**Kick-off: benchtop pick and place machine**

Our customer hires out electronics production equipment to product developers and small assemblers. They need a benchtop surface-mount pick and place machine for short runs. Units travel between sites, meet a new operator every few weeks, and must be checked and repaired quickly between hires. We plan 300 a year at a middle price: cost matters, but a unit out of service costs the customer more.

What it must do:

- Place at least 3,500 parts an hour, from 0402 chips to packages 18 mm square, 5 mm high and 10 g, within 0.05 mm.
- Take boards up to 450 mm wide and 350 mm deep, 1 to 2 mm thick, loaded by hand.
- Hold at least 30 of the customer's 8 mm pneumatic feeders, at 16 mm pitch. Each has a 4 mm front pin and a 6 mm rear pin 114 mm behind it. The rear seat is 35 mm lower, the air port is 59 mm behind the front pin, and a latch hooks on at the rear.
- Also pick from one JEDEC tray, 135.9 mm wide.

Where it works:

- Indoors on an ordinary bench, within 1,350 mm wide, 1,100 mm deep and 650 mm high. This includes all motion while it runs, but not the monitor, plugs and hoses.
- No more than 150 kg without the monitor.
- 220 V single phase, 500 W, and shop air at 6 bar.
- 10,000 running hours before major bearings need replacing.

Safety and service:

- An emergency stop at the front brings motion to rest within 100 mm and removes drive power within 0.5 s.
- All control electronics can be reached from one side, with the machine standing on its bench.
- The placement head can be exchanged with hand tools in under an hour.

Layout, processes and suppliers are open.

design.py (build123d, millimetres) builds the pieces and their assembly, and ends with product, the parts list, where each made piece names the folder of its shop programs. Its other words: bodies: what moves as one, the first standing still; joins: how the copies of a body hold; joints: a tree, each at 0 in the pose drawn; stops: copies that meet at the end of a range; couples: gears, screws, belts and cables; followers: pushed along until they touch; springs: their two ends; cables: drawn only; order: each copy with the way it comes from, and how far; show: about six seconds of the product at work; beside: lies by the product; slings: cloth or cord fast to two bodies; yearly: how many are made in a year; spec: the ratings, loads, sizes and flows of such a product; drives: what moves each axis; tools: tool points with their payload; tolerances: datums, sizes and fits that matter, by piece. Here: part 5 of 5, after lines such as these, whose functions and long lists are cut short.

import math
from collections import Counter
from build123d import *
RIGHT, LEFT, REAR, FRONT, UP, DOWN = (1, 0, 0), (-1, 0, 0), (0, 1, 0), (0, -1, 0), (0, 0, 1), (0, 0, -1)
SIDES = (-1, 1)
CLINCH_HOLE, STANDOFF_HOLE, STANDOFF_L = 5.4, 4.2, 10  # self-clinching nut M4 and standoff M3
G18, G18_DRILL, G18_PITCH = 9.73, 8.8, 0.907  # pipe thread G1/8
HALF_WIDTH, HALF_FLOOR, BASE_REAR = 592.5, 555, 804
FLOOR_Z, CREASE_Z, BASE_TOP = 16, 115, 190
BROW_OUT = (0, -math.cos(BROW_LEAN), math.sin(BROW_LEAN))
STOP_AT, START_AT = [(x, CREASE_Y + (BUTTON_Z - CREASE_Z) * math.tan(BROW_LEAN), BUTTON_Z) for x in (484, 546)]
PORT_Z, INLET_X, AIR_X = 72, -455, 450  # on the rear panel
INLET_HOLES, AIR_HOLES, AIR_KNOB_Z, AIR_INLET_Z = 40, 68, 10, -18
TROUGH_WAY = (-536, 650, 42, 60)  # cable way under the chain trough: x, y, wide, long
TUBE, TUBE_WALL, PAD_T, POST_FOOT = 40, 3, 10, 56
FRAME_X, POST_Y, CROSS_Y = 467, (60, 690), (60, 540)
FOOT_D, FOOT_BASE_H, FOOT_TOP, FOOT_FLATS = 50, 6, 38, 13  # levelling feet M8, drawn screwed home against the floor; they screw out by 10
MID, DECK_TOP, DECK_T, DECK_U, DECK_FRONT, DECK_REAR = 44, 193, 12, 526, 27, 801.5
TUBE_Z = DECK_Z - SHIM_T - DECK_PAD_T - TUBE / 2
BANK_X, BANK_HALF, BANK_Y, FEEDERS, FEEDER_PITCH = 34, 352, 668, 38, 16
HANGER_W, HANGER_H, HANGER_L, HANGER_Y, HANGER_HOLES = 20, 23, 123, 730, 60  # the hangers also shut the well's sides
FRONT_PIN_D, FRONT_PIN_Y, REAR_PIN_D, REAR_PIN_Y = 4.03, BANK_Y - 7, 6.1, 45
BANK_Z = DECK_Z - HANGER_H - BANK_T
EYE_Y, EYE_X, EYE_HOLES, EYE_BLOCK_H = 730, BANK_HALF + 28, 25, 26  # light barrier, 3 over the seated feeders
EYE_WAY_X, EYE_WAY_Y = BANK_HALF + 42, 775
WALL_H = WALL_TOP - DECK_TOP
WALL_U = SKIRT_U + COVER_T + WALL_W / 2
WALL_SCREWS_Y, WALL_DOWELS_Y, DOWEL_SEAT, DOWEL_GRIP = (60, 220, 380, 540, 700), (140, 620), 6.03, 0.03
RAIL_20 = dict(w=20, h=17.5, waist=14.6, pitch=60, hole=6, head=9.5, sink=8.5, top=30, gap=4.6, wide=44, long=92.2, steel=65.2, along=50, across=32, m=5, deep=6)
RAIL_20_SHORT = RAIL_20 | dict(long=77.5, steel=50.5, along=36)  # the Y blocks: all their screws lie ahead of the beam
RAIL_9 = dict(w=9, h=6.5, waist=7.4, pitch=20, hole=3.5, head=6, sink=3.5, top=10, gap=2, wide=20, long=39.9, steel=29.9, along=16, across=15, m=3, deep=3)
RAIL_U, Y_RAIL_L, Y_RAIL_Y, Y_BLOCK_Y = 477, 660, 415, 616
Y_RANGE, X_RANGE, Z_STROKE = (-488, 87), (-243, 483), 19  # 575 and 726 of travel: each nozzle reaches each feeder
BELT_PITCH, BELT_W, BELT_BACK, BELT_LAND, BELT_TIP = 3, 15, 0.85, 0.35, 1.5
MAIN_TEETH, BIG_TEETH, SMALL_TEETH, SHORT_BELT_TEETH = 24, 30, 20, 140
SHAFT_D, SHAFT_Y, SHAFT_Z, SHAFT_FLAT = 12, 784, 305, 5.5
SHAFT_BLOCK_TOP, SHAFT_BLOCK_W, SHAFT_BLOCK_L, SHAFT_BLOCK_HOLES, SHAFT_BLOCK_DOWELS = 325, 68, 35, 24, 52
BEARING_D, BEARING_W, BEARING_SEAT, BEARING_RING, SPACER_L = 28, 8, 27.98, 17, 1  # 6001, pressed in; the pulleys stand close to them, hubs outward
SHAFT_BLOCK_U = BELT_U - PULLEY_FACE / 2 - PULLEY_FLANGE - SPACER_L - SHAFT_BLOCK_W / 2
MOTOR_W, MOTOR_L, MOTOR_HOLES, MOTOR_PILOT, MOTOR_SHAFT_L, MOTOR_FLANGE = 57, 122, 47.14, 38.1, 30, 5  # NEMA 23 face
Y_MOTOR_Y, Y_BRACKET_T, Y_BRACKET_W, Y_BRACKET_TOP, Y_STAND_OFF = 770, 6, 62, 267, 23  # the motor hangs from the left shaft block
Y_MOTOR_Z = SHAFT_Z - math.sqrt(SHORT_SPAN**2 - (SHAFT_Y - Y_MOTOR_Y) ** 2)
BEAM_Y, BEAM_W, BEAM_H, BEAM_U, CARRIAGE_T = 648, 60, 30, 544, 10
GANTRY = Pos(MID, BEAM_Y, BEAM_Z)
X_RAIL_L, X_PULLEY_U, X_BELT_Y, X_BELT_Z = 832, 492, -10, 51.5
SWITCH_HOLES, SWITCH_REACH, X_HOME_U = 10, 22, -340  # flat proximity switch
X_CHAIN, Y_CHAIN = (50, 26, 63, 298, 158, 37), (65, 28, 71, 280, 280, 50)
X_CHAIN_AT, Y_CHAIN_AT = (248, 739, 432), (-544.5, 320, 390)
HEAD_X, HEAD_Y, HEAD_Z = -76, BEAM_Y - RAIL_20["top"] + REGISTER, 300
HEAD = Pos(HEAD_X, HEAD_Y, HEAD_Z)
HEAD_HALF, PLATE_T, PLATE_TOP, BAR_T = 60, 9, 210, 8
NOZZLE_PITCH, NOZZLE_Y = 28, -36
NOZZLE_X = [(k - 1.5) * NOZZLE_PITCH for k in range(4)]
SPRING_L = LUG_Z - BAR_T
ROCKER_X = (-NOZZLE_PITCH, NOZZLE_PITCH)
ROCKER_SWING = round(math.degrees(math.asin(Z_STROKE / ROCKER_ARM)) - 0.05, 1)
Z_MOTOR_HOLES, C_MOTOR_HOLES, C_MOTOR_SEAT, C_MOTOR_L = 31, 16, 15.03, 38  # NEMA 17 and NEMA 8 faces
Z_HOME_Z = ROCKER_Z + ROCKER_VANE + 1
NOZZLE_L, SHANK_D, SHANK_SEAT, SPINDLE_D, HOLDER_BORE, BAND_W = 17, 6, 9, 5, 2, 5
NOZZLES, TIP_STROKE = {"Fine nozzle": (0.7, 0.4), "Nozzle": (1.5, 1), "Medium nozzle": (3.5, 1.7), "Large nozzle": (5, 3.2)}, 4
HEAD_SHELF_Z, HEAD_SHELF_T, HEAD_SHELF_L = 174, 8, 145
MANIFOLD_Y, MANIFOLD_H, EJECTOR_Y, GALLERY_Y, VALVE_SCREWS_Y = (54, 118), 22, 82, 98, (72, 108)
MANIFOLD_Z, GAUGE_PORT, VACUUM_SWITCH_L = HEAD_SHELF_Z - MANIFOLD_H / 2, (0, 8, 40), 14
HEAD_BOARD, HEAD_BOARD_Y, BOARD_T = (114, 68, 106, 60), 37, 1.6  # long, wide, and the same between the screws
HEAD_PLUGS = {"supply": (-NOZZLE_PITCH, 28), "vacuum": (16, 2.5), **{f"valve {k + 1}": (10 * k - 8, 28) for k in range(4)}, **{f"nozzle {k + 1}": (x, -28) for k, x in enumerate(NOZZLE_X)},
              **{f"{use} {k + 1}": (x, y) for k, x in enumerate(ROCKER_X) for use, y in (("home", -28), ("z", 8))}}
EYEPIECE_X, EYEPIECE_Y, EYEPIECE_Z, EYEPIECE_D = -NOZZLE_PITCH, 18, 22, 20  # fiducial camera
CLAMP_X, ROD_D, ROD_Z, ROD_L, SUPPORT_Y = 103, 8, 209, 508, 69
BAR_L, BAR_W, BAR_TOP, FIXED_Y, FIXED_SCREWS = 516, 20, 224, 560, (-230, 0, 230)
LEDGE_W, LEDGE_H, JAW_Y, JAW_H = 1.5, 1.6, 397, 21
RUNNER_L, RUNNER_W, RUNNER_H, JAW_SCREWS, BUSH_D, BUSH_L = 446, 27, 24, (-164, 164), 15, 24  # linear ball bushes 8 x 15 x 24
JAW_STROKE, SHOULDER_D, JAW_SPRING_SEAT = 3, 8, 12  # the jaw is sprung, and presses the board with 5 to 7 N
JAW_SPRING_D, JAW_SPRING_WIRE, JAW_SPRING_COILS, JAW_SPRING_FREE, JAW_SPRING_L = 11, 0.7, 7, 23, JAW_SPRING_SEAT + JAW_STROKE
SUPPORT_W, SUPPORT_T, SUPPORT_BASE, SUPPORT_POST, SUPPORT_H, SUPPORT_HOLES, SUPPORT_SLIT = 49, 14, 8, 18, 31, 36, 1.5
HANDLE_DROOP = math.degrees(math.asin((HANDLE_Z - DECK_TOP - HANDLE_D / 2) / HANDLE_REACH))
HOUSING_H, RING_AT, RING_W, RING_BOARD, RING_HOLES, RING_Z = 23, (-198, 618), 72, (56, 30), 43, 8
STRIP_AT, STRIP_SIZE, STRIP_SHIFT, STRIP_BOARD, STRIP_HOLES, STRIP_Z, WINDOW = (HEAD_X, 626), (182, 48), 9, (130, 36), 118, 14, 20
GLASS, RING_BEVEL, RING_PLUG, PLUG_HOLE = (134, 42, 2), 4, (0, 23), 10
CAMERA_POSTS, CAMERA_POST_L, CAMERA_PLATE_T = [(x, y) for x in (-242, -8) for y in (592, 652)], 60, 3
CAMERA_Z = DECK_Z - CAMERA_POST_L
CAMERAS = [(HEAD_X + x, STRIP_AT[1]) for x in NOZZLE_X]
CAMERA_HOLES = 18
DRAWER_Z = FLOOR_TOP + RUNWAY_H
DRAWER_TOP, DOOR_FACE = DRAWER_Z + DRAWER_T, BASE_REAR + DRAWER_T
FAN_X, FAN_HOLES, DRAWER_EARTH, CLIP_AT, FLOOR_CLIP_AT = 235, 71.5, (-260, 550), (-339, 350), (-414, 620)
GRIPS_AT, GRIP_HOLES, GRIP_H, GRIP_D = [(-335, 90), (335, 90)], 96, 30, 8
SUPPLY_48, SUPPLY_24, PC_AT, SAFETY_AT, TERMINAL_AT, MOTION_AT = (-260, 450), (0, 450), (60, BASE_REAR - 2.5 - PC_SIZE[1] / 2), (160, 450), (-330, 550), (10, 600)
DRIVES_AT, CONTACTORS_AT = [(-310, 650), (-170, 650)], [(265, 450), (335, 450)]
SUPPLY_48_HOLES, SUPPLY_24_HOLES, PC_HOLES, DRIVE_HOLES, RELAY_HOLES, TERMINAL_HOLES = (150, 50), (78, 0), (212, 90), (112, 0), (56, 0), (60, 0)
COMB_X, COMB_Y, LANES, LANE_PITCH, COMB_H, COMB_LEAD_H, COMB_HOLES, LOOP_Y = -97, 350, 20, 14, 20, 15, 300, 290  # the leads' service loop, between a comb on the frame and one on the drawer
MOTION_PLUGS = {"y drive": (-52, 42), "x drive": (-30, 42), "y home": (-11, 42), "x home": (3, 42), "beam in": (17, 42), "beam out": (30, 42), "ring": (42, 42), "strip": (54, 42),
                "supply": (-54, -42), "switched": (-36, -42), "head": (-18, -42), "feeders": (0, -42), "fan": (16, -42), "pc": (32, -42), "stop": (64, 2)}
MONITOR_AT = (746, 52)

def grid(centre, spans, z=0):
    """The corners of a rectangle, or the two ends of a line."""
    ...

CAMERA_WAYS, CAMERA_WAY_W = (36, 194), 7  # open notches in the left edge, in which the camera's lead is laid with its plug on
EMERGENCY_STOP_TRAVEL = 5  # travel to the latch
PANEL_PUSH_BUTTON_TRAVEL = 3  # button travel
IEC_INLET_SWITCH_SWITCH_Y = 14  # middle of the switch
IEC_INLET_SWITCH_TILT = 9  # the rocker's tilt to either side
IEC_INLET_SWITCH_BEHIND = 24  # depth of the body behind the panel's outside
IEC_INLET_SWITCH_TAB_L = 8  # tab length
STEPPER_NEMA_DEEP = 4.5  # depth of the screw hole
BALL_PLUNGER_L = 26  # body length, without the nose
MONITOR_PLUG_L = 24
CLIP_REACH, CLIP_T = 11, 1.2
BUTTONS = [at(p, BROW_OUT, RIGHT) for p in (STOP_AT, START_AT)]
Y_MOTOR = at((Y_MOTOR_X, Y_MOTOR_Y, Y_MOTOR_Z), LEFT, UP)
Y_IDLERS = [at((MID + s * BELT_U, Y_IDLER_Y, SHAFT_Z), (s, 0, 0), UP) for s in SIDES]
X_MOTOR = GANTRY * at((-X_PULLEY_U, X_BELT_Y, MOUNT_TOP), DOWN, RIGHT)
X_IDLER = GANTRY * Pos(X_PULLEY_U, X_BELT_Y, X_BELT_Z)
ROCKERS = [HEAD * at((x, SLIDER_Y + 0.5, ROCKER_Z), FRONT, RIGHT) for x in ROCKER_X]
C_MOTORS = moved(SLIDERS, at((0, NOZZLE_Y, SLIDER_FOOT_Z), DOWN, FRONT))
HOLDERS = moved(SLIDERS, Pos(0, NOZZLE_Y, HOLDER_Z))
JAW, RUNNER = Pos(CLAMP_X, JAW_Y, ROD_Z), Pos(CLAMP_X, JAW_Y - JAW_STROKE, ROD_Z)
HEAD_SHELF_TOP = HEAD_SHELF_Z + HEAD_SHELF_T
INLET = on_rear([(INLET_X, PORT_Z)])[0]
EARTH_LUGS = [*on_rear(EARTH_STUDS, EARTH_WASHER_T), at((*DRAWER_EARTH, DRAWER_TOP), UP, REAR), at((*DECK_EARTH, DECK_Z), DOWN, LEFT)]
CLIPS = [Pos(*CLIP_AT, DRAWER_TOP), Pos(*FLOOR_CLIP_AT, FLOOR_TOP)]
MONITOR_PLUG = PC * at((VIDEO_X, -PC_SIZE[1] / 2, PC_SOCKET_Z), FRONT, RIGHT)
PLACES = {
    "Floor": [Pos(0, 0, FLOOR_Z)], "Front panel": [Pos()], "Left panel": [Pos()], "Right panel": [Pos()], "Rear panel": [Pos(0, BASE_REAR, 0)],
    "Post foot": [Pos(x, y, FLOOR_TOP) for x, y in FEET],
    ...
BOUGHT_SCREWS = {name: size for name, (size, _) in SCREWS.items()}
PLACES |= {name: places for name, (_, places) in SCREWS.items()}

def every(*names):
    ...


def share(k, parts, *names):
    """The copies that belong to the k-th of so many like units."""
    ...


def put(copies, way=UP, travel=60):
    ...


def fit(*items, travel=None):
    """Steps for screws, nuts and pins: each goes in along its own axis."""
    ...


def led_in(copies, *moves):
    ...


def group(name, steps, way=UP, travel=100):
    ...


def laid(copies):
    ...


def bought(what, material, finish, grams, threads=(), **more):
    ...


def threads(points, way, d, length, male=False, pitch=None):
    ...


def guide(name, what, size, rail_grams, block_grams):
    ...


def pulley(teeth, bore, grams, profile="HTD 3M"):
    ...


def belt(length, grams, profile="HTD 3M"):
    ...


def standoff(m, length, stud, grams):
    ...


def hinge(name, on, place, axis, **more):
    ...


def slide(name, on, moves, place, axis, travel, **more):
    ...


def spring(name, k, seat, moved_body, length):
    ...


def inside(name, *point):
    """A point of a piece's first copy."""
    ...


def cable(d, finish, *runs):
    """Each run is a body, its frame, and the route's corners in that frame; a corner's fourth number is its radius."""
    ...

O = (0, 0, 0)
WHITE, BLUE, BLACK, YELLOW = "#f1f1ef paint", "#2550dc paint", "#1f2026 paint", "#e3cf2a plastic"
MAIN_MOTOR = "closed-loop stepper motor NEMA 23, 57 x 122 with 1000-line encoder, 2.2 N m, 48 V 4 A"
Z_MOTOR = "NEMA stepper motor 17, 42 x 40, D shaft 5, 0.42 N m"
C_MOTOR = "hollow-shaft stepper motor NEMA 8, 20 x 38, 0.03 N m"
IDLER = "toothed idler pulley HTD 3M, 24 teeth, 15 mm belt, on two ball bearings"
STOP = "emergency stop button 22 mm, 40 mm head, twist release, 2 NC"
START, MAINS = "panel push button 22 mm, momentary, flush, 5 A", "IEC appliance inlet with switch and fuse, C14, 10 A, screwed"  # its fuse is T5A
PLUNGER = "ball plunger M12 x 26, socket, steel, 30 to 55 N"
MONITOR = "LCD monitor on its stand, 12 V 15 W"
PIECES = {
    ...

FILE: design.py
    **guide("Y rail", "profile rail and carriage 20, standard, 660 long, 17.8 kN", RAIL_20_SHORT, 1460, 300),
    **guide("X rail", "profile rail and carriage 20, long, 832 long, 21.2 kN", RAIL_20, 1840, 390),
    **guide("Z rail", "profile rail and carriage miniature 9, long, 60 long, 2.55 kN", RAIL_9, 23, 26),
    "Main motor": bought(MAIN_MOTOR, "steel", "#3a3b42 paint", 1250), "Main motor shaft": bought(MAIN_MOTOR, "steel", "steel", 35),
    "Z motor": bought(Z_MOTOR, "die-cast aluminium", "aluminium", 53.2, threads(grid(O, (Z_MOTOR_HOLES, Z_MOTOR_HOLES)), DOWN, 3, STEPPER_NEMA_DEEP)),
    "Z motor stator": bought(Z_MOTOR, "laminated steel", "black paint", 222.6), "Z motor shaft": bought(Z_MOTOR, "stainless steel 303", "ground steel", 4.1),
    "Z motor leads": bought(Z_MOTOR, "copper wire in pvc", "red plastic", 0.23),
    "Nozzle motor": bought(C_MOTOR, "steel", "black steel", 70, threads(grid(O, (C_MOTOR_HOLES, C_MOTOR_HOLES)), DOWN, 2, 3)),
    "Nozzle spindle": bought(C_MOTOR, "steel", "steel", 7, threads([(0, 0, -C_MOTOR_L - 6)], UP, 5, 5, True)),
    "Swivel fitting": bought("rotary push-in fitting M5, 4 mm tube, for vacuum", "brass", "nickel", 6, threads([O], UP, 5, 5)),
    "Shaft pulley": pulley(MAIN_TEETH, SHAFT_D, 17), "Reduction pulley": pulley(BIG_TEETH, SHAFT_D, 28, "3GT"), "Y motor pulley": pulley(SMALL_TEETH, 8, 13, "3GT"), "X motor pulley": pulley(MAIN_TEETH, 8, 18),
    "Idler pulley": bought(IDLER, "aluminium 6061", "aluminium", 18), "Idler sleeve": bought(IDLER, "steel", "steel", 6),
    "Y belt": belt(1572, 55), "X belt": belt(2040, 70), "Y motor belt": belt(420, 15, "3GT"),
    "Shaft bearing outer ring": {"bought": "BEARING 6001"}, "Shaft bearing inner ring": {"bought": "BEARING 6001"}, "Shaft spacer": bought("shim ring 12 x 17 x 1", "steel", "steel", 0.9),
    **{name: bought("cap for a profile rail's M5 hole", "acetal", "grey plastic", 0.25) for name in ("Y rail cap", "X rail cap")},
    "Deck shim": bought("laminated peelable shim 8.4 x 28 x 2, leaves of 0.05", "stainless steel 304", "stainless steel", 8.8),
    "Roller": {"bought": "BEARING 623"},
    "Roller washer": bought("shim ring 3 x 5 x 0.5", "steel", "steel", 0.05),
    "Y drag chain": bought("drag chain 20 x 50 inside, radius 71, with end brackets and strain-relief combs", "PA6", "#2b2d33 plastic", 430, flexible=True),
    "X drag chain": bought("drag chain 18 x 37 inside, radius 63, with end brackets and strain-relief combs", "PA6", "#2b2d33 plastic", 290, flexible=True),
    "Front buffer": bought("polyurethane rail buffer 46 x 30 x 26", "TPU", YELLOW, 40), "Rear buffer": bought("polyurethane rail buffer 44 x 16 x 20", "TPU", YELLOW, 15),
    "X buffer": bought("polyurethane rail buffer 24 x 28 x 24", "TPU", YELLOW, 16),
    "Home switch": bought("inductive proximity home switch, flat, 5 mm, 24 V", "PBT", "grey plastic", 10),
    "Y home switch": bought("inductive proximity home switch, flat, top-sensing, 5 mm, 24 V", "PBT", "grey plastic", 10),
    "Feeder sensor": bought("through-beam photoelectric sensor, 24 V", "PBT", "black plastic", 10),
    "Fast camera": bought("USB camera 26 x 26 with M12 lens, 5 V 0.6 W", "aluminium", "black paint", 40, threads(grid(O, (0, CAMERA_HOLES)), UP, 3, 6)),
    "Precision camera": bought("USB CCD camera 29 x 29 with C-mount lens, 5 V 2 W", "aluminium", "black paint", 130, threads(grid(O, (0, CAMERA_HOLES)), UP, 3, 6)),
    "Fiducial camera": bought("USB barrel camera 20 mm with ring light, 5 V 1.5 W", "aluminium", "black paint", 45),
    "Camera glass": bought("window glass 134 x 42 x 2", "glass", "clear", 28),
    **{name + part: bought(f"plug-in pick-up nozzle with sprung tip, 6 mm shank, tip {outside} with bore {bore}", "stainless steel", "black steel", grams)
       for name, (outside, bore) in NOZZLES.items() for part, grams in (("", 3.6), (" tip", 0.4))},
    "Island seal": {"bought": "ORING 5x1.5"}, "Feeder seal": {"bought": "ORING 5x1.5"}, "Holder seal": {"bought": "ORING 2x1"}, "Holder ball": {"bought": "BALL 3"},
    "Holder band": bought("nozzle holder rubber band 8 x 5 x 1", "silicone", "#e3cf2a rubber", 0.2),  # stretched to 10 in its groove
    "Solenoid valve": bought("pneumatic solenoid valve 3/2, 10 mm, manifold mount with gasket, 24 V 1 W", "PBT", "grey plastic", 20),
    "Vacuum ejector": bought("vacuum ejector with filter, gauge port and blow-off pulse, M5, 4 mm tube, -85 kPa", "PBT", "grey plastic", 13, threads([O], DOWN, 5, 5, True) + threads([GAUGE_PORT], FRONT, 3, 4)),
    "Vacuum switch": bought("miniature vacuum switch, M3, NPN, set to -40 kPa, 24 V", "PBT", "black plastic", 3, threads([O], DOWN, 3, 3, True)),
    "Air elbow": bought("push-in elbow G1/8, 6 mm tube, swivelling, 10 bar", "brass", "nickel", 14, threads([O], DOWN, G18, 6, True, G18_PITCH)),
    "Air plug": bought("screw plug G1/8, hexagon socket, with sealant", "brass", "brass", 3.5, threads([O], DOWN, G18, 7, True, G18_PITCH)),
    "Air regulator": bought("air regulator with filter, panel mount, 8 mm push-in inlet, 10 bar", "aluminium", "grey paint", 220, threads(grid(O, (0, AIR_HOLES)), UP, 4, 9)),
    "Feeder valve island": bought("valve island of 38 solenoid valves 3/2 with serial node, 24 V", "aluminium", "aluminium", 1700),
    "Clamp rod": bought("hardened, ground and chromed shaft 8 h6 x 508", "steel", "chrome", 200), "Clamp bush": bought("linear ball bush 8 x 15 x 24, standard, 274 N", "bearing steel", "ground steel", 14),
    "Ball plunger": bought(PLUNGER, "mild steel", "black steel", 17.5, threads([O], DOWN, 12, BALL_PLUNGER_L, True)), "Plunger ball": bought(PLUNGER, "hardened steel", "steel", 2.1),
    "Jaw screw": bought("shoulder screw 8 x 30, M6, ISO 7379, 12.9", "alloy steel 12.9", "black steel", 19, threads([(0, 0, -2.6)], DOWN, 6, 8.4, True)),
    "Keeper screw": bought("slotted pan head screw with shoulder, DIN 923, M5 x 2.5", "steel", "zinc steel", 3.5, threads([O], DOWN, 5, 7, True)),
    "Stop button": bought(STOP, "PA6", "grey plastic", 14, threads([(0, 0, -0.5)], DOWN, 22, 12.5, True, 1.5)), "Stop button mushroom": bought(STOP, "PA6", "#d8203c plastic", 14),
    "Stop button nut": bought(STOP, "PA6", "grey plastic", 4, threads([(0, 0, -2)], DOWN, 22, 6, False, 1.5)), "Stop button contacts": bought(STOP, "PA6", "grey plastic", 28),
    "Start button": bought(START, "stainless steel 304", "stainless steel", 28.8, threads([O], DOWN, 22, 16, True, 1)), "Start button cap": bought(START, "stainless steel 304", "stainless steel", 4.8),
    "Start button nut": bought(START, "nickel brass", "nickel", 5, threads([(0, 0, -2)], DOWN, 22, 3, False, 1)),
    "Drive supply": bought("enclosed power supply 48 V 350 W, 7.3 A, 215 x 115 x 30", "aluminium", "aluminium", 760, threads(grid(O, SUPPLY_48_HOLES), UP, 4, 5)),
    "Logic supply": bought("enclosed power supply 24 V 150 W, 6.5 A, 159 x 97 x 30", "aluminium", "aluminium", 480, threads(grid(O, SUPPLY_24_HOLES), UP, 3, 5)),
    "Industrial PC": bought("fanless industrial PC, 24 V 40 W, with six USB ports at its front, and four USB, LAN and HDMI at its rear", "aluminium", "black paint", 1500),
    "Monitor plug": bought("HDMI plug, moulded on the monitor's lead", "PVC", "black plastic", 8),
    "Drawer grip": bought("bow handle 96 x 30, rod 8, M4", "steel", "chrome", 52, threads(grid(O, (GRIP_HOLES, 0)), UP, 4, 9)),
    "Cable comb": bought("strain-relief comb for 20 leads, with cable ties", "PA6", "black plastic", 48),
    "Stepper drive": bought("closed-loop stepper drive, 48 V 6 A, with encoder input", "aluminium", "black paint", 280),
    "Safety relay": bought("safety relay, two channels, monitored start, force-guided contacts 6 A: two instant, two delayed 0.3 s, 24 V 3 W", "PA6", "#e3cf2a plastic", 240),
    "Drive contactor": bought("mini contactor 9 A AC-3, 3 NO with NC mirror contact, coil 24 V 3 W with varistor", "PA6", "grey plastic", 220),
    "Mains terminal": bought("covered mains terminal block, L, N, PE, 250 V 15 A", "PA6", "grey plastic", 40),
    "Mains inlet": bought(MAINS, "PA6", "black plastic", 28), "Mains switch rocker": bought(MAINS, "PC", "red plastic", 1.5),
    "Fan": bought("axial fan 80 x 80 x 25, 24 V 2 W, 64 m3/h", "PBT", "black plastic", 80),
    "Earth washer": bought("serrated lock washer M4, DIN 6798 A", "steel", "zinc steel", 0.15), "Earth lug": bought("ring terminal M4, 1.5 mm2", "copper", "tin", 1.2),
    "Edge trim": bought("rubber edge trim for 1.5 mm sheet, 190 long", "rubber", "black rubber", 2, flexible=True),
    "Cable clip": bought("nylon P-clip 6 mm, 10 wide, M4, black", "PA6", "black plastic", 0.65, flexible=True),
    "Monitor": bought(MONITOR, "ABS", "#202022 plastic", 1500), "Monitor screen": bought(MONITOR, "glass", "#e9ecef plastic", 130),
    "Motion board post": {"bought": "STANDOFF M3x10"}, "Head board post": standoff(3, 8, 6, 1.8), "Camera post": standoff(4, CAMERA_POST_L, 8, 21),
    "Tube plug": bought("tube end plug for tube 40 x 40 x 3", "LDPE", "black plastic", 7),
    "Levelling foot": bought("levelling foot M8, 50 mm base with rubber sole, 38 high, nylon patch on the thread", "steel", "zinc steel", 84, threads([(0, 0, FLOOR_Z)], UP, 8, FOOT_TOP - FLOOR_Z, True)),
    "Wall dowel": {"bought": "ISO2338 6x20"}, "Beam dowel": {"bought": "ISO2338 5x20"}, "Hanger dowel": {"bought": "ISO2338 6x40"},
    "Inlet nut": {"bought": "ISO10511 M3"}, "Fan nut": {"bought": "ISO10511 M4"}, "Earth nut": {"bought": "ISO10511 M4"},
    **{name: {"bought": "CLINCH M4"} for name in PLACES if name.endswith("clinch nut")},
    **{name: {"bought": size, "finish": "zinc steel"} for name, size in BOUGHT_SCREWS.items()},
}

BODIES = {
    "frame": [],
    "gantry": every("Y rail block", "Left carriage plate", "Right carriage plate", "Carriage screw", "Y belt block", "Y clamp screw", "Belt block screw", "Beam", "Beam dowel", "Beam screw", "X rail", "X rail screw", "X rail cap",
                    "X buffer", "X buffer screw", "X switch screw", "X motor mount", "Mount screw", "X motor screw", "X idler plate", "X idler plate screw", "X idler axle", "X belt",
                    "Motor cap", "Idler cap", "Motor cap side", "Idler cap side", "Cap inner side", "Cap screw", "Chain tray", "Tray screw, thread lock", "Tray clinch nut", "Chain bracket",
                    "Chain bracket screw", "Bracket clinch nut", "Y chain head screw", "X drag chain", "X chain foot screw") + ["Belt clamp-1", "Belt clamp-2", "Home switch-1", "Main motor-2", "Idler sleeve-3"],
    "head": every("X rail block", "Head plate", "Head plate screw, thread lock", "X belt block", "X clamp screw", "Z rail", "Z rail screw", "Z motor", "Z motor stator", "Z motor leads", "Z motor screw", "Z switch screw", "Spring bar",
                  "Spring bar screw", "Spring guide", "Spring guide screw", "Return spring", "Head shelf", "Head shelf screw", "Air manifold", "Manifold screw", "Solenoid valve", "Valve screw", "Vacuum ejector", "Vacuum switch",
                  "Air elbow", "Air plug", "Head board", "Head board post", "Head board screw", "Camera clamp", "Camera clamp screw", "Camera set screw", "Fiducial camera",
                  "Head cover band", "Head cover left", "Head cover right", "Head cover screw", "Head cover lid", "Head cover clinch nut", "Head lid screw", "X chain head screw") + ["Belt clamp-3", "Home switch-2", "Home switch-3"],
    "cross shaft": every("Cross shaft", "Shaft bearing inner ring", "Shaft spacer", "Shaft pulley", "Reduction pulley", "Shaft set screw"),
    "y rotor": ["Main motor shaft-1", *every("Y motor pulley", "Y motor set screw")],
    "x rotor": ["Main motor shaft-2", *every("X motor pulley", "X motor set screw")],
    "left idler": ["Idler pulley-1"], "right idler": ["Idler pulley-2"], "x idler": ["Idler pulley-3"],
    **{f"z rocker {k + 1}": share(k, 2, "Z motor shaft", "Rocker", "Rocker set screw", "Roller", "Roller washer", "Roller screw") for k in range(2)},
    **{f"slider {k + 1}": share(k, 4, "Z rail block", "Slider", "Slider pad", "Slider screw", "Nozzle motor", "Nozzle motor screw") for k in range(4)},
    **{f"spindle {k + 1}": share(k, 4, "Nozzle spindle", "Swivel fitting", "Nozzle holder", "Holder seal", "Holder set screw", "Holder ball", "Holder band") + every(name) for k, name in enumerate(NOZZLES)},
    **{f"tip {k + 1}": every(name + " tip") for k, name in enumerate(NOZZLES)},
    "clamp": every("Clamp runner", "Clamp bush", "Ball plunger", "Plunger ball", "Jaw spring"), "jaw": every("Clamp jaw", "Jaw screw"),
    "handle": ["Handle-1"], "stop": ["Stop button mushroom-1"], "start": ["Start button cap-1"], "mains switch": ["Mains switch rocker-1"],
}
CLAMP_RANGE = (SUPPORT_Y + SUPPORT_T / 2 - JAW_Y + JAW_STROKE + RUNNER_W, FIXED_Y - JAW_Y - BAR_W)
HANDLE_SWING = round(180 + 2 * HANDLE_DROOP - 0.05, 1)
JOINTS = [
    slide("y", "frame", "gantry", GANTRY, REAR, Y_RANGE), slide("x", "gantry", "head", PLACES["X rail block"][0], RIGHT, X_RANGE),
    hinge("cross shaft", "frame", PLACES["Cross shaft"][0], LEFT), hinge("y rotor", "frame", Y_MOTOR, LEFT),
    hinge("left idler", "frame", Y_IDLERS[0], LEFT), hinge("right idler", "frame", Y_IDLERS[1], LEFT),
    hinge("x rotor", "gantry", X_MOTOR, UP), hinge("x idler", "gantry", X_IDLER, UP),
    *[hinge(f"z rocker {k + 1}", "head", ROCKERS[k], REAR, range=[-ROCKER_SWING, ROCKER_SWING]) for k in range(2)],
    *[slide(f"z{k + 1}", "head", f"slider {k + 1}", PLACES["Z rail block"][k], UP, (-Z_STROKE, 0)) for k in range(4)],
    *[hinge(f"spindle {k + 1}", f"slider {k + 1}", C_MOTORS[k], UP, range=[-180, 180]) for k in range(4)],
    *[slide(f"tip {k + 1}", f"spindle {k + 1}", f"tip {k + 1}", HOLDERS[k], UP, (0, TIP_STROKE)) for k in range(4)],
    slide("clamp", "frame", "clamp", RUNNER, REAR, CLAMP_RANGE, holds_by=["Plunger ball-1", "Clamp rod-1"]),
    slide("jaw", "clamp", "jaw", JAW, REAR, (-JAW_STROKE, 0)),
    hinge("handle", "frame", PLACES["Handle"][0], LEFT, range=[0, HANDLE_SWING], holds_by="hand"),
    slide("stop", "frame", "stop", BUTTONS[0], -Vector(BROW_OUT), (0, EMERGENCY_STOP_TRAVEL), holds_by=["Stop button mushroom-1", "Stop button-1"]),
    slide("start", "frame", "start", BUTTONS[1], -Vector(BROW_OUT), (0, PANEL_PUSH_BUTTON_TRAVEL), holds_by="hand"),
    hinge("mains switch", "frame", INLET * Pos(0, IEC_INLET_SWITCH_SWITCH_Y, 2), UP, range=[0, 2 * IEC_INLET_SWITCH_TILT], holds_by=["Mains switch rocker-1", "Mains inlet-1"]),
]
BELT_RATIO = 360 / (MAIN_TEETH * BELT_PITCH)  # degrees of a pulley for each millimetre of belt

WELDS = [  # MIG on the frame, TIG stitches on the sheet
    *[(f"Frame post-{k + 1}", other) for k in range(4) for other in (f"Post foot-{k + 1}", f"Frame side-{k // 2 + 1}")],
    *[(cross, side) for cross in every("Frame cross") for side in every("Frame side")],
    *zip(every("Deck pad"), [*["Frame cross-1"] * 2, *["Frame cross-2"] * 3, *every("Frame side")]),
    *[("Floor-1", other) for other in every("Post foot", "Drawer runway", "Front panel", "Left panel", "Right panel", "Rear panel")],
    *[(side, end) for side in every("Left panel", "Right panel") for end in every("Front panel", "Rear panel")],
    ("Left cover-1", "Left skirt-1"), ("Right cover-1", "Right skirt-1"), ("Head cover band-1", "Head cover left-1"), ("Head cover band-1", "Head cover right-1"),
    ("Motor cap-1", "Motor cap side-1"), ("Motor cap-1", "Cap inner side-1"), ("Idler cap-1", "Idler cap side-1"), ("Idler cap-1", "Cap inner side-2"),
]
PRESSED_INTO = {
    "Left clinch nut": "Left panel-1", "Right clinch nut": "Right panel-1", "Rear clinch nut": "Rear panel-1", "Drawer clinch nut": "Drawer-1", "Motion board post": "Drawer-1",
    "Shelf clinch nut": "Chain shelf-1", "Tray clinch nut": "Chain tray-1", "Bracket clinch nut": "Chain bracket-1", "Head cover clinch nut": "Head cover band-1", "Wall dowel": "Deck-1", "Floor clinch nut": "Floor-1",
    "Feeder seal": "Feeder plate-1", "X rail cap": "X rail-1", "Monitor plug": "Industrial PC-1",
}

PRESSED = [
    *[(copy, host) for name, host in PRESSED_INTO.items() for copy in every(name)],
    *zip(every("Beam dowel"), every("Left carriage plate", "Right carriage plate")), *zip(every("Shaft bearing outer ring"), sorted(2 * every("Shaft block"))),
    *zip(every("Tube plug"), sorted(2 * every("Frame side"))), *zip(every("Hanger dowel"), every("Feeder hanger")),
    *[(ring, "Cross shaft-1") for ring in share(0, 2, "Shaft bearing inner ring")],
    *[(cap, rail) for k, rail in enumerate(every("Y rail")) for cap in share(k, 2, "Y rail cap")],
]
GLUED = [*zip(every("Slider pad"), every("Slider")), *[(bush, "Clamp runner-1") for bush in every("Clamp bush")]]
JOINS = [*[[a, b, "weld"] for a, b in WELDS], *[[a, b, "press"] for a, b in PRESSED], *[[a, b, "glue"] for a, b in GLUED],
         ["Camera glass-1", "Strip light housing-1", "rests"], *[[a, b, "clamp"] for a, b in zip(every("Rod support"), every("Clamp rod"))]]

ORDER = [
    put("Floor"), *fit("Floor clinch nut"), put("Drawer runway"),
    *group("frame", [put("Frame side"), put("Frame cross"), put("Frame post", DOWN), put("Post foot", DOWN), put("Deck pad"), put("Cable comb-2", DOWN), *fit("Comb screw")]), *fit("Tube plug"),
    *group("left panel", [put("Left panel"), led_in("Left clinch nut", (0, 0, -12), (150, 0, 0))], LEFT, 150),
    *group("right panel", [put("Right panel"), led_in("Right clinch nut", (0, 0, -12), (-150, 0, 0))], RIGHT, 150),
    put("Front panel", FRONT), *group("rear panel", [put("Rear panel"), *fit("Rear clinch nut")], REAR), *fit(["Cable clip-2"], ["Clip screw-2"]), laid(["Edge trim-1"]),
    put("Levelling foot", DOWN),
    put(every("Stop button", "Stop button mushroom"), BROW_OUT), put(every("Start button", "Start button cap"), BROW_OUT),
    led_in("Stop button nut", Vector(BROW_OUT) * -40, (0, 0, -50), (-80, 0, 0), (0, 150, 0), (0, 0, 200)),
    led_in("Stop button contacts", Vector(BROW_OUT) * -2, (0, 0, -60), (-80, 0, 0), (0, 150, 0), (0, 0, 200)),
    led_in("Start button nut", Vector(BROW_OUT) * -40, (0, 0, -50), (0, 150, 0), (-200, 0, 0), (0, 0, 200)),
    put(every("Mains inlet", "Mains switch rocker"), REAR), put("Air regulator", FRONT, 22),
    *fit("Inlet screw", "Inlet nut", "Regulator screw", "Earth screw", "Earth washer", every("Earth lug")[:3], "Earth nut"),
    *group("drawer", [
        put("Drawer"), *fit("Drawer clinch nut"), put("Motion board post", DOWN, 15), put("Drawer grip", REAR), *fit("Grip screw"),
        put(every("Drive supply", "Logic supply", "Industrial PC", "Stepper drive", "Safety relay", "Drive contactor", "Mains terminal") + ["Cable comb-1"]),
        *fit("Drive supply screw", "Logic supply screw", "Unit screw", ["Earth lug-4"], ["Bonding screw-1"], ["Cable clip-1"], ["Clip screw-1"]), put("Motion board"), *fit("Motion board screw"),
        put("Fan", FRONT, 30), *fit("Fan screw", "Fan nut"),
    ], REAR, 700),
    *fit("Keeper screw", "Deck shim"),
    *group("deck", [
        put("Deck"), *fit("Wall dowel"), put(every("Left wall", "Right wall")),
        *[step for k in range(2) for step in group(f"shaft block {k + 1}", [put(share(k, 2, "Shaft block")), *[
            put(share(2 * k + j, 4, "Shaft bearing outer ring", "Shaft bearing inner ring"), way, 12) for j, way in enumerate((LEFT, RIGHT))]])], *fit("Wall screw"),
        *group("handle", [put("Handle"), put("Handle post-1", LEFT, 20), put("Handle post-2", RIGHT, 20)]), *fit("Handle screw"),
        put("Y tension block", LEFT),
        *group("y motor", [put(["Main motor-1", "Main motor shaft-1"]), put("Y motor pulley", LEFT), *fit("Y motor set screw"), put("Y motor bracket", LEFT), *fit("Y motor screw")], LEFT, 160),
        *fit("Y bracket screw"),
        *group("feeder bank", [put("Feeder plate"), *fit("Island seal", "Feeder seal"), put("Feeder valve island", DOWN), *fit("Island screw"), put("Feeder hanger"), *fit("Hanger dowel", travel=40)], DOWN),
        *fit("Hanger screw"), put("Feeder well front", FRONT), *fit("Well screw", ["Earth lug-5"], ["Bonding screw-2"]),
        *fit("Camera post"), *group("cameras", [put("Camera plate"), put(every("Fast camera", "Precision camera")), *fit("Camera screw")], DOWN), *fit("Camera plate screw"),
    ], UP, 200),
    *fit("Deck screw"),
    put("Sensor block"), put("Feeder sensor"), *fit("Sensor screw"),
    put(every("Ring light housing", "Strip light housing", "Reject bin")), *fit("Housing screw", "Bin screw"),
    put(every("Ring light board", "Strip light board")), *fit("Light board screw"), put("Camera glass"),
    *group("board clamp", [put("Clamp runner"), *fit("Clamp bush", "Jaw spring", travel=30), put("Clamp jaw", REAR), *fit("Jaw screw", travel=45), put("Clamp rod", FRONT, 200),
                           *[put(share(k, 2, "Ball plunger", "Plunger ball"), way, 30) for k, way in enumerate((LEFT, RIGHT))],
                           put("Fixed bar", REAR), *[step for k in (1, 2, 3, 4) for step in (put(f"Rod support-{k}", FRONT), *fit([f"Pinch screw-{k}"]))]]),
    *fit("Support screw", "Fixed bar screw"), put("Tray bar"), *fit("Tray bar screw", "Tray stop screw"),
    put("Rear buffer"), *fit("Rear buffer screw"), put("Y rail"), *fit("Y rail screw", "Y rail cap"), put("Y rail block", FRONT, 700),
    put("Cross shaft", LEFT, 1120), *fit("Shaft spacer", travel=90), put("Shaft pulley-1", LEFT, 90), put("Shaft pulley-2", RIGHT), put("Reduction pulley", LEFT),
    *fit("Shaft set screw"), laid("Y motor belt"), *fit("Jack screw"),
    put("Y idler plate-1", LEFT), put("Y idler plate-2", RIGHT), *fit("Y idler plate screw"),
    put(["Idler pulley-1", "Idler sleeve-1"], LEFT), put(["Idler pulley-2", "Idler sleeve-2"], RIGHT), *fit("Y idler axle"), laid("Y belt"),
    *[led_in([f"Belt clamp-{k + 1}"], (0, 0, -2), (s * 150, 0, 0)) for k, s in enumerate(SIDES)], put("Y belt block"), *fit("Y clamp screw"),
    put("Front buffer"), *fit("Front buffer screw"), put("Y home switch"), *fit("Y switch screw"),
    *group("left cover", [put("Left cover"), put("Left skirt", RIGHT)], UP, 150), *group("right cover", [put("Right cover"), put("Right skirt", LEFT)], UP, 150),
    put("Wall panel-1", RIGHT, 10), put("Wall panel-2", LEFT, 10), *fit("Skirt screw", "Wall panel screw", "Cover foot screw"),
    *group("chain shelf", [put("Chain shelf"), *fit("Shelf clinch nut"), laid(["Edge trim-2"])], UP, 150), *fit("Chain shelf screw"), put("Trough cover", UP, 150), *fit("Trough screw"),
    put("Belt guard"), *fit("Guard screw"),
    *group("gantry", [
        put("Beam"), put("X rail", FRONT), *fit("X rail screw", "X rail cap"), put("X rail block", RIGHT, 620), put("X buffer", FRONT), *fit("X buffer screw"),
        put("Home switch-1"), *fit("X switch screw"), *group("tray", [put("Chain tray"), *fit("Tray clinch nut")], REAR), *fit("Tray screw, thread lock"),
        *[step for k, name in enumerate(("Left carriage plate", "Right carriage plate")) for step in group(name.lower(), [put(name), *fit(share(k, 2, "Beam dowel"))], DOWN)], *fit("Beam screw")]),
    *fit("Carriage screw", "Belt block screw"), put(every("X motor mount", "X idler plate")), *fit("Mount screw", "X idler plate screw"),
    *group("x motor", [put(["Main motor-2", "Main motor shaft-2"]), put("X motor pulley", DOWN), *fit("X motor set screw")]), *fit("X motor screw"),
    put(["Idler pulley-3", "Idler sleeve-3"]), *fit("X idler axle"), laid("X belt"),
    *group("head", [
        put("Head plate"), put(every("Z motor", "Z motor stator", "Z motor leads", "Z motor shaft"), REAR), *fit("Z motor screw"), put("Z rail", FRONT), *fit("Z rail screw"), put("Z rail block", UP, 50),
        put("Camera clamp", REAR), *fit("Camera clamp screw"), put("Fiducial camera", DOWN), *fit("Camera set screw"),
        *group("shelf", [put("Head shelf"), put("Air manifold", DOWN), *fit("Manifold screw", "Vacuum ejector", "Vacuum switch", "Air elbow", "Air plug"), put("Solenoid valve", DOWN),
                         *fit("Valve screw", "Head board post"), put("Head board"), *fit("Head board screw")], REAR), *fit("Head shelf screw"),
        put("Rocker", FRONT), *fit("Rocker set screw", "Roller washer", "Roller", "Roller screw"), put(["Home switch-2", "Home switch-3"], FRONT), *fit("Z switch screw"),
        *[step for k, name in enumerate(NOZZLES) for step in group(f"nozzle unit {k + 1}", [
            put(share(k, 4, "Slider")), put(share(k, 4, "Slider pad"), REAR, 20), put(share(k, 4, "Nozzle motor", "Nozzle spindle"), UP, 17),
            *fit(share(k, 4, "Nozzle motor screw"), share(k, 4, "Swivel fitting")),
            *group(f"holder {k + 1}", [put(share(k, 4, "Nozzle holder")), put(share(k, 4, "Holder seal")), put(every(name, name + " tip"), DOWN), *fit(share(k, 4, "Holder ball")),
                                       put(share(k, 4, "Holder band"), UP, 25)], DOWN, 20), *fit(share(k, 4, "Holder set screw"))], FRONT)],
        *fit("Slider screw"), *group("springs", [put("Spring bar"), *fit("Spring guide", "Spring guide screw"), put("Return spring", UP, 60)], DOWN, 130), *fit("Spring bar screw"),
    ], FRONT, 200),
    *fit("Head plate screw, thread lock"), put("X belt block", RIGHT, 100), led_in(["Belt clamp-3"], (0, 2, 0), (150, 0, 0), (0, 0, 200)), *fit("X clamp screw"),
    *group("motor cap", [put("Motor cap"), put("Motor cap side", LEFT), put("Cap inner side-1", RIGHT)], UP, 220),
    *group("idler cap", [put("Idler cap"), put("Idler cap side", RIGHT), put("Cap inner side-2", LEFT)]), *fit("Cap screw"),
    *group("chain bracket", [put("Chain bracket"), *fit("Bracket clinch nut")], LEFT), *fit("Chain bracket screw"),
    laid("Y drag chain"), led_in("Y chain foot screw", (0, 0, 45), (-150, 0, 0)), *fit("Y chain head screw"), laid("X drag chain"), *fit("X chain foot screw", "X chain head screw"),
    *group("head cover", [put("Head cover band"), *fit("Head cover clinch nut"), put("Head cover left", LEFT), put("Head cover right", RIGHT)], UP, 290), *fit("Head cover screw"),
    put("Head cover lid"), *fit("Head lid screw"),
    *fit("Door screw", "Monitor plug"), put(every("Monitor", "Monitor screen")),
]

MAINS_BROWN, MAINS_BLUE, EARTH, SHEATH, GREY, AIR = "brown plastic", "blue plastic", "#9ab52c plastic", "black rubber", "grey plastic", "#3f8fe0 plastic"
BOARD_TOP, HEAD_BOARD_Z = DRAWER_Z + STANDOFF_L + BOARD_T, HEAD_SHELF_TOP + 8
RISER_Y, LOOM_Z = TROUGH_WAY[1] - 5, TUBE_Z - TUBE / 2 - COMB_LEAD_H  # where the loom climbs into the trough, and its height in the base
DRAWER_LOOM_Z = 86  # leads that stay on the drawer pass under the feeder valves


def in_base(d, finish, *route):
    return cable(d, finish, ("frame", Pos(), *route))


def up_from(point, z=DRAWER_LOOM_Z):
    return [point, (point[0], point[1], z)]


def down_to(point, z=DRAWER_LOOM_Z):
    return up_from(point, z)[::-1]


def link(d, finish, a, b, z=DRAWER_LOOM_Z):
    return in_base(d, finish, *up_from(a, z), *down_to(b, z))


def loop_from(point, lane):
    """From a terminal to the drawer's comb, round the service loop, and back through the frame's comb."""
    x, low = COMB_X + (lane - (LANES - 1) / 2) * LANE_PITCH, DRAWER_TOP + COMB_LEAD_H
    r = (LOOM_Z - low) / 2
    return [*up_from(point), (x, COMB_Y + 110, DRAWER_LOOM_Z), (x, COMB_Y + 28, DRAWER_LOOM_Z), (x, COMB_Y + 28, low), (x, LOOP_Y, low, r), (x, LOOP_Y, LOOM_Z, r), (x, CROSS_Y[1] + 28, LOOM_Z)]


def plug(name):
    return (MOTION_AT[0] + MOTION_PLUGS[name][0], MOTION_AT[1] + MOTION_PLUGS[name][1], BOARD_TOP)


def head_plug(name, z=HEAD_BOARD_Z + BOARD_T):
    return (HEAD_PLUGS[name][0], HEAD_BOARD_Y + HEAD_PLUGS[name][1], z)


def terminal(unit, along):
    """A place on a unit's terminal strip."""
    return {"mains": (TERMINAL_AT[0] + along, TERMINAL_AT[1] + 11, DRAWER_TOP + 12), "safety": (SAFETY_AT[0] + along, SAFETY_AT[1] + 53, DRAWER_TOP + 13),
            **{f"contactor {k + 1}": (x + along, y + 25, DRAWER_TOP + 47) for k, (x, y) in enumerate(CONTACTORS_AT)},
            "48 V": (SUPPLY_48[0] + 100, SUPPLY_48[1] + along, DRAWER_TOP + 16), "24 V": (SUPPLY_24[0] + 72, SUPPLY_24[1] + along, DRAWER_TOP + 16),
            "y drive": (DRIVES_AT[0][0] + along, DRIVES_AT[0][1] + 34, DRAWER_TOP + 24), "x drive": (DRIVES_AT[1][0] + along, DRIVES_AT[1][1] + 34, DRAWER_TOP + 24),
            "pc": (PC_AT[0] + along, PC_AT[1] - 61, DRAWER_TOP + 40)}[unit]


def y_chain(x, *start):
    """From the base up the trough and through the Y chain, in the lane at x."""
    _, y, z = Y_CHAIN_AT
    r = Y_CHAIN[2]
    return ("frame", Pos(), *start, (x, RISER_Y, LOOM_Z), (x, RISER_Y, z - r), (x, y - r, z - r, r), (x, y - r, z + r, r))


def both_chains(x, y, *start):
    """On over the gantry's bracket, along the tray and through the X chain, in the lane at y."""
    middle, _, z = X_CHAIN_AT
    r, lift = X_CHAIN[2], Y_CHAIN_AT[2] + Y_CHAIN[2]
    return y_chain(x, *start), ("gantry", Pos(), (x, y, lift), (x + 12, y, z - r), (middle + r, y, z - r, r), (middle + r, y, z + r, r))


# Supply rails
#   220 V, 2.3 A: inlet with switch and T5A fuse -> sheathed cord, clipped to the floor and the drawer -> mains terminal -> logic supply, and -> both contactors in series -> drive supply.
#   Earth: inlet -> its own stud on the rear panel. A second stud -> the cord -> mains terminal -> drawer and both supplies. A third stud -> deck.
#   48 V, 7.3 A: drive supply -> Y drive and X drive (4 A a motor at the peak, 1.5 mm2).
#   24 V, 6.5 A: logic supply -> PC (1.7 A), motion board (1 A with lights, fan and sensors), safety relay and contactors (0.4 A).
#   24 V switched, 2.5 A: motion board's fuse -> a delayed contact of the safety relay -> back to the motion board, which senses it -> head board and feeder valves.
#   5 V and 3.3 V are made on the boards; the cameras take 5 V, and the monitor 12 V, from the PC.
# Stop circuit (stop category 1): both NC contacts of the stop button -> safety relay. Its instant contact tells the motion board, which brakes X and Y within 35 mm;
#   0.3 s later its delayed contacts drop both contactors and the switched 24 V: all eight motors, and all valves, which vent. The start button resets it through the contactors' mirror contacts.
# Y motor, X motor: their closed-loop drives, a 4-core lead and an encoder lead each; step, direction and enable come from the motion board.
# Z motors (set to 1.2 of their 1.7 A) and nozzle motors (0.6 A): six drivers on the head board, a 4-core lead each. No axis has a brake.
# Y and X home switches and the feeder light barrier: inputs of the motion board. Z home switches and vacuum switches: inputs of the head board.
# Nozzle valves: outputs of the head board. Feeder valves: RS-485 from the motion board. Lights and fan: outputs of the motion board.
# Keyboard, mouse, memory stick, network and monitor: the PC's sockets in the door. Six cameras: USB to the PC. PC to motion board: RS-232. Motion board to head board: RS-485, in the head cable.
# Air: regulator -> feeder valves (8 mm), and -> head manifold (6 mm) -> valves -> ejectors -> swivels (4 mm).
# Every lead from the drawer into the base, except the clipped mains cord, is tied in both combs; the loop between them rolls as the drawer is pulled, and stays inside the base.
INLET_TAB_Y = BASE_REAR - IEC_INLET_SWITCH_BEHIND - IEC_INLET_SWITCH_TAB_L
INLET_LUG, CORD_LUG, FRAME_LUG, DRAWER_LUG, DECK_LUG = [tuple((lug * Pos(16, 0, 2.4)).position) for lug in EARTH_LUGS]
CORD_DRAWER, CORD_FLOOR = [(clip * Pos(-CLIP_REACH, 0, CLIP_T + 3)).position for clip in CLIPS]
CORD_END = (-432, 735, 60)  # the mains cord's sheath begins here
VIDEO = (MONITOR_PLUG * Pos(0, 0, MONITOR_PLUG_L)).position
CAMERA_LEAD_X = 1.7 - HEAD_HALF
CABLES = [
    *[cable(2.6, colour, ("frame", INLET, (s * 7, -15.5, -32), (s * 7, -15.5, -48), (s * 4, 10.5, -48), (s * 4, 10.5, -32))) for s, colour in zip(SIDES, (MAINS_BROWN, MAINS_BLUE))],
    *[in_base(2.6, colour, (INLET_X - s * 4, INLET_TAB_Y, PORT_Z + 17.5), (INLET_X - s * 4, 752, PORT_Z + 17.5), (CORD_END[0], 752, CORD_END[2]), CORD_END) for s, colour in zip(SIDES, (MAINS_BROWN, MAINS_BLUE))],
    in_base(2.6, EARTH, (INLET_X, INLET_TAB_Y, PORT_Z - 11.5), (INLET_X, 745, PORT_Z - 11.5), (-484, 745, INLET_LUG[2]), (-484, *INLET_LUG[1:]), INLET_LUG),
    in_base(2.6, EARTH, CORD_LUG, (-480, *CORD_LUG[1:]), (-480, 750, 76), (CORD_END[0], 750, CORD_END[2]), CORD_END),
    in_base(2.6, EARTH, FRAME_LUG, (-490, *FRAME_LUG[1:]), (-490, 730, 38), (-430, 722, 38), (-412, 665, 96), (-355, DECK_LUG[1], 96), (-355, *DECK_LUG[1:]), DECK_LUG),
    in_base(6, GREY, CORD_END, (CORD_FLOOR.X, 700, CORD_END[2]), (CORD_FLOOR.X, 675, CORD_FLOOR.Z), (CORD_FLOOR.X, 600, CORD_FLOOR.Z), (CORD_FLOOR.X, LOOP_Y, 45), (CORD_DRAWER.X, LOOP_Y, CORD_DRAWER.Z),
            (CORD_DRAWER.X, 378, CORD_DRAWER.Z, 20), (CORD_DRAWER.X, 378, 80, 20), *down_to(terminal("mains", -10), 80)),
    in_base(2.6, EARTH, *up_from(terminal("mains", 0), 62), (DRAWER_LUG[0], 595, 62), (DRAWER_LUG[0], 595, DRAWER_LUG[2]), DRAWER_LUG),
    link(6, GREY, terminal("mains", 15), terminal("24 V", 32), 76), link(6, GREY, terminal("mains", 8), terminal("contactor 2", 12), 88), link(6, GREY, terminal("contactor 2", -12), terminal("contactor 1", 12), 88),
    link(6, GREY, terminal("contactor 1", -12), terminal("48 V", 40), 88),
    link(6, SHEATH, terminal("48 V", -30), terminal("x drive", 38)), link(6, SHEATH, terminal("x drive", 30), terminal("y drive", 38), 74),
    link(5, SHEATH, terminal("24 V", 10), terminal("pc", 60)), link(5, SHEATH, terminal("24 V", 0), plug("supply"), 68),
    link(4, SHEATH, terminal("24 V", -10), terminal("safety", -38), 72), link(4, SHEATH, terminal("safety", -28), plug("switched"), 80), link(3, SHEATH, terminal("safety", -18), plug("stop"), 70),
    *[link(4, SHEATH, terminal("safety", 26 + 10 * k), terminal(f"contactor {k + 1}", 0), 88) for k in range(2)],
    *[cable(d, SHEATH, ("frame", Pos(), *loop_from(terminal("safety", along), lane), (x, 590, LOOM_Z), *turn), ("frame", button, *tail))
      for d, along, lane, x, turn, button, tail in ((5, 0, 18, 420, [(420, 15, 80), (STOP_AT[0] - 5, -6, 80)], BUTTONS[0], [(-5, -50, -39), (-5, -14, -39)]),
                                                    (4, 10, 19, 428, [(428, 110, 100), (520, 105, 100)], BUTTONS[1], [(2.75, 0, -110), (2.75, 0, -37)]))],
    *[link(5, GREY, plug(name), terminal(name, 15), z) for name, z in (("y drive", 82), ("x drive", 70))], link(4, GREY, plug("pc"), terminal("pc", 40), 82),
    *[in_base(d, SHEATH, *loop_from(terminal("y drive", along), lane), (x, 620, LOOM_Z), (x, 690, Y_MOTOR_Z), (x, Y_MOTOR_Y - MOTOR_W / 2, Y_MOTOR_Z)) for d, x, along, lane in ((6, -406, -30, 0), (4, -382, -15, 1))],
    in_base(3, SHEATH, *loop_from(plug("y home"), 6), (-425, 600, LOOM_Z), (-425, 724, LOOM_Z), (-489, 728, 170), (-489, 732, 270), (-489, 757, 298), (-489, 757, 326), (-458, 762, 331), (-458, 792, 331), (MID - SHAFT_BLOCK_U - 9, 792, 330)),
    *[in_base(4, SHEATH, *loop_from(plug(name), lane), (BANK_X + s * EYE_WAY_X, 610, LOOM_Z), (BANK_X + s * EYE_WAY_X, EYE_WAY_Y, 150), (BANK_X + s * EYE_WAY_X, EYE_WAY_Y, 225),
              (BANK_X + s * (EYE_X + 42), 752, 240), (BANK_X + s * (EYE_X + 42), EYE_Y, 227), (BANK_X + s * (EYE_X + 17), EYE_Y, 227)) for s, name, lane in zip(SIDES, ("beam in", "beam out"), (9, 16))],
    *[in_base(4, SHEATH, *loop_from(terminal("pc", 12 * k - 80), lane), (x, 588, CAMERA_Z + 6), (x, y, CAMERA_Z + 6))
      for k, (lane, (x, y)) in enumerate(zip((2, 8, 10, 12, 14), [(RING_AT[0], RING_AT[1] - 14.5)] + [(x, y - 13) for x, y in CAMERAS]))],
    in_base(3, SHEATH, *loop_from(plug("ring"), 5), (-160, 576, 150), (-160, 641, 160), (RING_AT[0], RING_AT[1] + RING_PLUG[1], 165), (RING_AT[0], RING_AT[1] + RING_PLUG[1], DECK_TOP + RING_Z)),
    in_base(3, SHEATH, *loop_from(plug("strip"), 11), (STRIP_AT[0], 576, 160), (*STRIP_AT, 165), (*STRIP_AT, DECK_TOP + STRIP_Z)),
    in_base(3, SHEATH, (FAN_X - 40, 790, PORT_Z - 20), (180, 790, PORT_Z - 20), (180, 600, 62), *down_to(plug("fan"), 62)),
    in_base(5, GREY, *loop_from(plug("feeders"), 17), (20, 660, BANK_Z - 10), (20, HANGER_Y - 30, BANK_Z - 10)),
    in_base(8, AIR, (AIR_X - 20, 785, PORT_Z + 28), (380, 785, PORT_Z + 32), (400, 720, BANK_Z - 12, 28), (BANK_X + 305, 720, BANK_Z - 11)),
    in_base(6, SHEATH, tuple(VIDEO), (VIDEO.X, 860, VIDEO.Z, 22), (260, 860, 3), (600, 860, 3), (600, 400, 3), (625, 130, 130), (625, MONITOR_AT[1] + 6, 130)),
    *[cable(d, SHEATH, y_chain(x, *loop_from(terminal("x drive", along), lane), (-430, RISER_Y, LOOM_Z)), ("gantry", Pos(), (x, y, 461), (MID - X_PULLEY_U - aside, y, 461), (MID - X_PULLEY_U - aside, y, z), (MID - X_PULLEY_U - aside, BEAM_Y + X_BELT_Y + MOTOR_W / 2, z)))
      for d, x, y, along, lane, aside, z in ((6, -523, 690, -30, 3, 2, 507), (4, -528.5, 698, -15, 4, 12, 528))],
    cable(3, SHEATH, y_chain(-532.5, *loop_from(plug("x home"), 7), (-430, RISER_Y, LOOM_Z)), ("gantry", Pos(), (-532.5, 720, 461), (-520, 720, 382), (MID + X_HOME_U, 720, 382), (MID + X_HOME_U, BEAM_Y + 27, 381))),
    cable(6, GREY, *both_chains(-543.5, 728, *loop_from(plug("head"), 13), (-430, RISER_Y, LOOM_Z)), ("head", HEAD, (-28, 109, 195), (-28, 109, 240), head_plug("supply", 240), head_plug("supply"))),
    cable(3, SHEATH, *both_chains(-537, 738, *loop_from(terminal("pc", -20), 15), (-430, RISER_Y, LOOM_Z)),
          ("head", HEAD, (-55, 119, 195), (CAMERA_LEAD_X, 90, 206), (CAMERA_LEAD_X, 12, 206, 10), (CAMERA_LEAD_X, 2, CAMERA_WAYS[1] + 1, 10), (CAMERA_LEAD_X, -14, CAMERA_WAYS[1] + 1, 9),
           (CAMERA_LEAD_X, -14, CAMERA_WAYS[0] - 1, 9), (CAMERA_LEAD_X, EYEPIECE_Y, CAMERA_WAYS[0] - 1, 12), (EYEPIECE_X - EYEPIECE_D / 2, EYEPIECE_Y, 33.5))),
    cable(6, AIR, *both_chains(-550.5, 748, (AIR_X - 12, 768.5, PORT_Z + 26), (AIR_X - 12, 735, PORT_Z + 26), (400, 660, 105), (-430, RISER_Y, 105)),
          ("head", HEAD, (-20, 129, 195, 20), (-20, 130, 153, 20), (HEAD_HALF + 14, 142, MANIFOLD_Z, 20), (HEAD_HALF + 14, GALLERY_Y + 12, MANIFOLD_Z))),
    *[cable(2, SHEATH, ("head", HEAD, (x, y, z), (x, y + 9, z), (x, y + 9, 232), (23 + 2.2 * k, 98, 232), (23 + 2.2 * k, 70, 232), head_plug("vacuum", 232), head_plug("vacuum")))
      for y, z in [(EJECTOR_Y + GAUGE_PORT[1] + VACUUM_SWITCH_L, HEAD_SHELF_Z + GAUGE_PORT[2])] for k, x in enumerate(NOZZLE_X)],
    *[cable(4, AIR, ("head", HEAD, (x, EJECTOR_Y, 214), (x, EJECTOR_Y, 243), (x, -45, 258, 45)), (f"slider {k + 1}", HEAD, (x, -58, 130, 200), (x, NOZZLE_Y, 70, 40), (x, NOZZLE_Y, 34))) for k, x in enumerate(NOZZLE_X)],
    *[cable(3, SHEATH, (f"slider {k + 1}", HEAD, (x, NOZZLE_Y - 10, 14), (x + 7, -55, 18), (x + 7, -60, 120, 200)), ("head", HEAD, (x + 7, -45, 228), head_plug(f"nozzle {k + 1}", 228), head_plug(f"nozzle {k + 1}")))
      for k, x in enumerate(NOZZLE_X)],
    *[cable(3, SHEATH, ("head", HEAD, (x, 34.6, 117), (x, 34.6, 108), (x + 20, 40, 108), (x + 20, 45, 140), head_plug(f"z {k + 1}", 165), head_plug(f"z {k + 1}", HEAD_BOARD_Z))) for k, x in enumerate(ROCKER_X)],
    *[cable(3, SHEATH, ("head", HEAD, (x, -PLATE_T - 5, Z_HOME_Z + 30), (x, -PLATE_T - 5, 224), head_plug(f"home {k + 1}", 224), head_plug(f"home {k + 1}"))) for k, x in enumerate(ROCKER_X)],
    *[cable(3, SHEATH, ("head", HEAD, (x, VALVE_SCREWS_Y[1] - 4, 132), (x, 126, 132), (3.2 * k - 4.8, 126, 150 + 3 * k), (3.2 * k - 4.8, 126, 192), (3.2 * k - 4.8, 100, 192), (3.2 * k - 4.8, 69, 222), head_plug(f"valve {k + 1}", 222), head_plug(f"valve {k + 1}")))
      for k, x in enumerate(NOZZLE_X)],
]

product = {
    "name": "Benchtop SMT pick and place machine, gantry robot with four nozzles",
    "yearly": 300,
    "pieces": PIECES,
    "bodies": BODIES,
    "joins": JOINS,
    "joints": JOINTS,
    "stops": [{"joint": "clamp", "at": CLAMP_RANGE[0], "between": ["Clamp runner-1", "Rod support-1"]}, {"joint": "clamp", "at": CLAMP_RANGE[1], "between": ["Clamp jaw-1", "Fixed bar-1"]},
              {"joint": "jaw", "at": 0, "between": ["Jaw screw-1", "Clamp runner-1"]}, {"joint": "jaw", "at": -JAW_STROKE, "between": ["Clamp jaw-1", "Clamp runner-1"]},
              *[{"joint": "handle", "at": angle, "between": ["Handle-1", "Deck-1"]} for angle in (0, HANDLE_SWING)],
              *[{"joint": f"z{k}", "at": z, "between": [f"{name}-{k}" for name in pair]} for k in (1, 2, 3, 4) for z, pair in ((0, ("Slider pad", "Z rail")), (-Z_STROKE, ("Slider", "Spring guide")))],
              *[{"joint": f"tip {k + 1}", "at": z, "between": every(name + " tip", name)} for k, name in enumerate(NOZZLES) for z in (0, TIP_STROKE)]],
    "couples": [
        {"follows": "cross shaft", "drive": "y", "ratio": BELT_RATIO, "between": ["Shaft pulley-1", "Belt clamp-1"], "belt": "Y belt-1"},
        {"follows": "y rotor", "drive": "cross shaft", "between": ["Y motor pulley-1", "Reduction pulley-1"], "belt": "Y motor belt-1"},
        {"follows": "left idler", "drive": "cross shaft", "between": ["Idler pulley-1", "Shaft pulley-1"], "belt": "Y belt-1"},
        {"follows": "right idler", "drive": "cross shaft", "between": ["Idler pulley-2", "Shaft pulley-2"], "belt": "Y belt-2"},
        {"follows": "x rotor", "drive": "x", "ratio": BELT_RATIO, "between": ["X motor pulley-1", "Belt clamp-3"], "belt": "X belt-1"},
        {"follows": "x idler", "drive": "x rotor", "between": ["Idler pulley-3", "X motor pulley-1"], "belt": "X belt-1"},
    ],
    "followers": [{"joint": f"z{k}", "between": [f"Slider-{k}", f"Roller-{k}"], "toward": 1} for k in (1, 2, 3, 4)],
    "springs": [*[spring("Return spring", k, "head", f"slider {k + 1}", SPRING_L) for k in range(4)], *[spring("Jaw spring", k, "clamp", "jaw", JAW_SPRING_L) for k in range(2)]],
    "slings": [["Y drag chain-1", "frame", "gantry"], ["X drag chain-1", "gantry", "head"]],
    # rated is what a stepper gives at its running speed; peak is the limit that its drive is set to
    "drives": [
        {"joint": "y", "by": ["Main motor-1", "Main motor shaft-1"], "rated": 130, "peak": 250, "speed": 700},
        {"joint": "x", "by": ["Main motor-2", "Main motor shaft-2"], "rated": 95, "peak": 160, "speed": 700},
        *[{"joint": f"z rocker {k}", "by": [f"Z motor-{k}", f"Z motor shaft-{k}"], "rated": 0.21, "peak": 0.3, "speed": 820} for k in (1, 2)],
        *[{"joint": f"spindle {k}", "by": [f"Nozzle motor-{k}", f"Nozzle spindle-{k}"], "rated": 0.02, "peak": 0.03, "speed": 2400} for k in (1, 2, 3, 4)],
    ],
    # the payload is that of each spindle, with the large nozzle in its holder; the others take the smaller parts
    "tools": [{"on": f"{name} tip-1", "at": list(place.position - Vector(0, 0, NOZZLE_L)), "payload_kg": 0.01} for name, place in zip(NOZZLES, HOLDERS)],
    "beside": every("Monitor", "Monitor screen"),
    "cables": CABLES,
    "order": ORDER,
    "show": [
        {"move": {"x": 160, "y": FRONT_PIN_Y - HEAD_Y - NOZZLE_Y}, "seconds": 0.6},
        *[{"move": {"z rocker 1": angle, "z rocker 2": angle}, "seconds": 0.2} for angle in (-46, 0, 46, 0)],
        {"move": {"x": 0, "y": STRIP_AT[1] - HEAD_Y - NOZZLE_Y}, "seconds": 0.5}, {"light": True, "seconds": 0.3},
        {"move": {"x": 300, "y": -100, "spindle 1": 90, "spindle 2": -90, "spindle 3": 180, "spindle 4": 45}, "seconds": 0.9},
        *[{"move": {"z rocker 1": angle}, "seconds": 0.2} for angle in (-50, 0, 50, 0)],
        {"move": {"x": -170, "y": -230}, "seconds": 1.3},
        *[{"move": {"z rocker 2": angle}, "seconds": 0.2} for angle in (-50, 0, 50, 0)],
        {"move": {"x": 0, "y": 0, "spindle 1": 0, "spindle 2": 0, "spindle 3": 0, "spindle 4": 0}, "seconds": 0.7},
    ],
    "spec": {"size": [1185, 840, 573], "grams": 131000, "volts": 220, "watts": 500, "flows": [
        {"of": "air", "bar": 6, "in": inside("Air elbow", 19, 0, 14), "out": inside("Vacuum ejector", 0, 0, 47), "bore": 2},
        {"of": "air", "bar": 0.8, "in": inside("Nozzle tip", 0, 0, 1 - NOZZLE_L), "out": list((PLACES["Swivel fitting"][1] * Pos(0, 0, 17)).position), "bore": 0.7}]},
    "tolerances": {
        **{name: {"general": "ISO 2768-mK", "datums": [[0, Y_RAIL_Y, 0], [DOWEL_SEAT / 2, WALL_DOWELS_Y[0], 5]], "features": [{"at": [s * (RAIL_U - WALL_U), Y_RAIL_Y + 30, WALL_H], "place": 0.03}]}
           for s, name in zip(SIDES, ("Left wall", "Right wall"))},
        "Shaft block": {"general": "ISO 2768-mK", "datums": [[0, 0, 0], [SHAFT_BLOCK_W / 2, 0, 50]],
                        "features": [{"at": [s * (SHAFT_BLOCK_W / 2 - 3), BEARING_SEAT / 2, SHAFT_Z - DECK_TOP], "size": "JS6", "position": 0.05, "ra": 0.8} for s in SIDES]},
    },
}
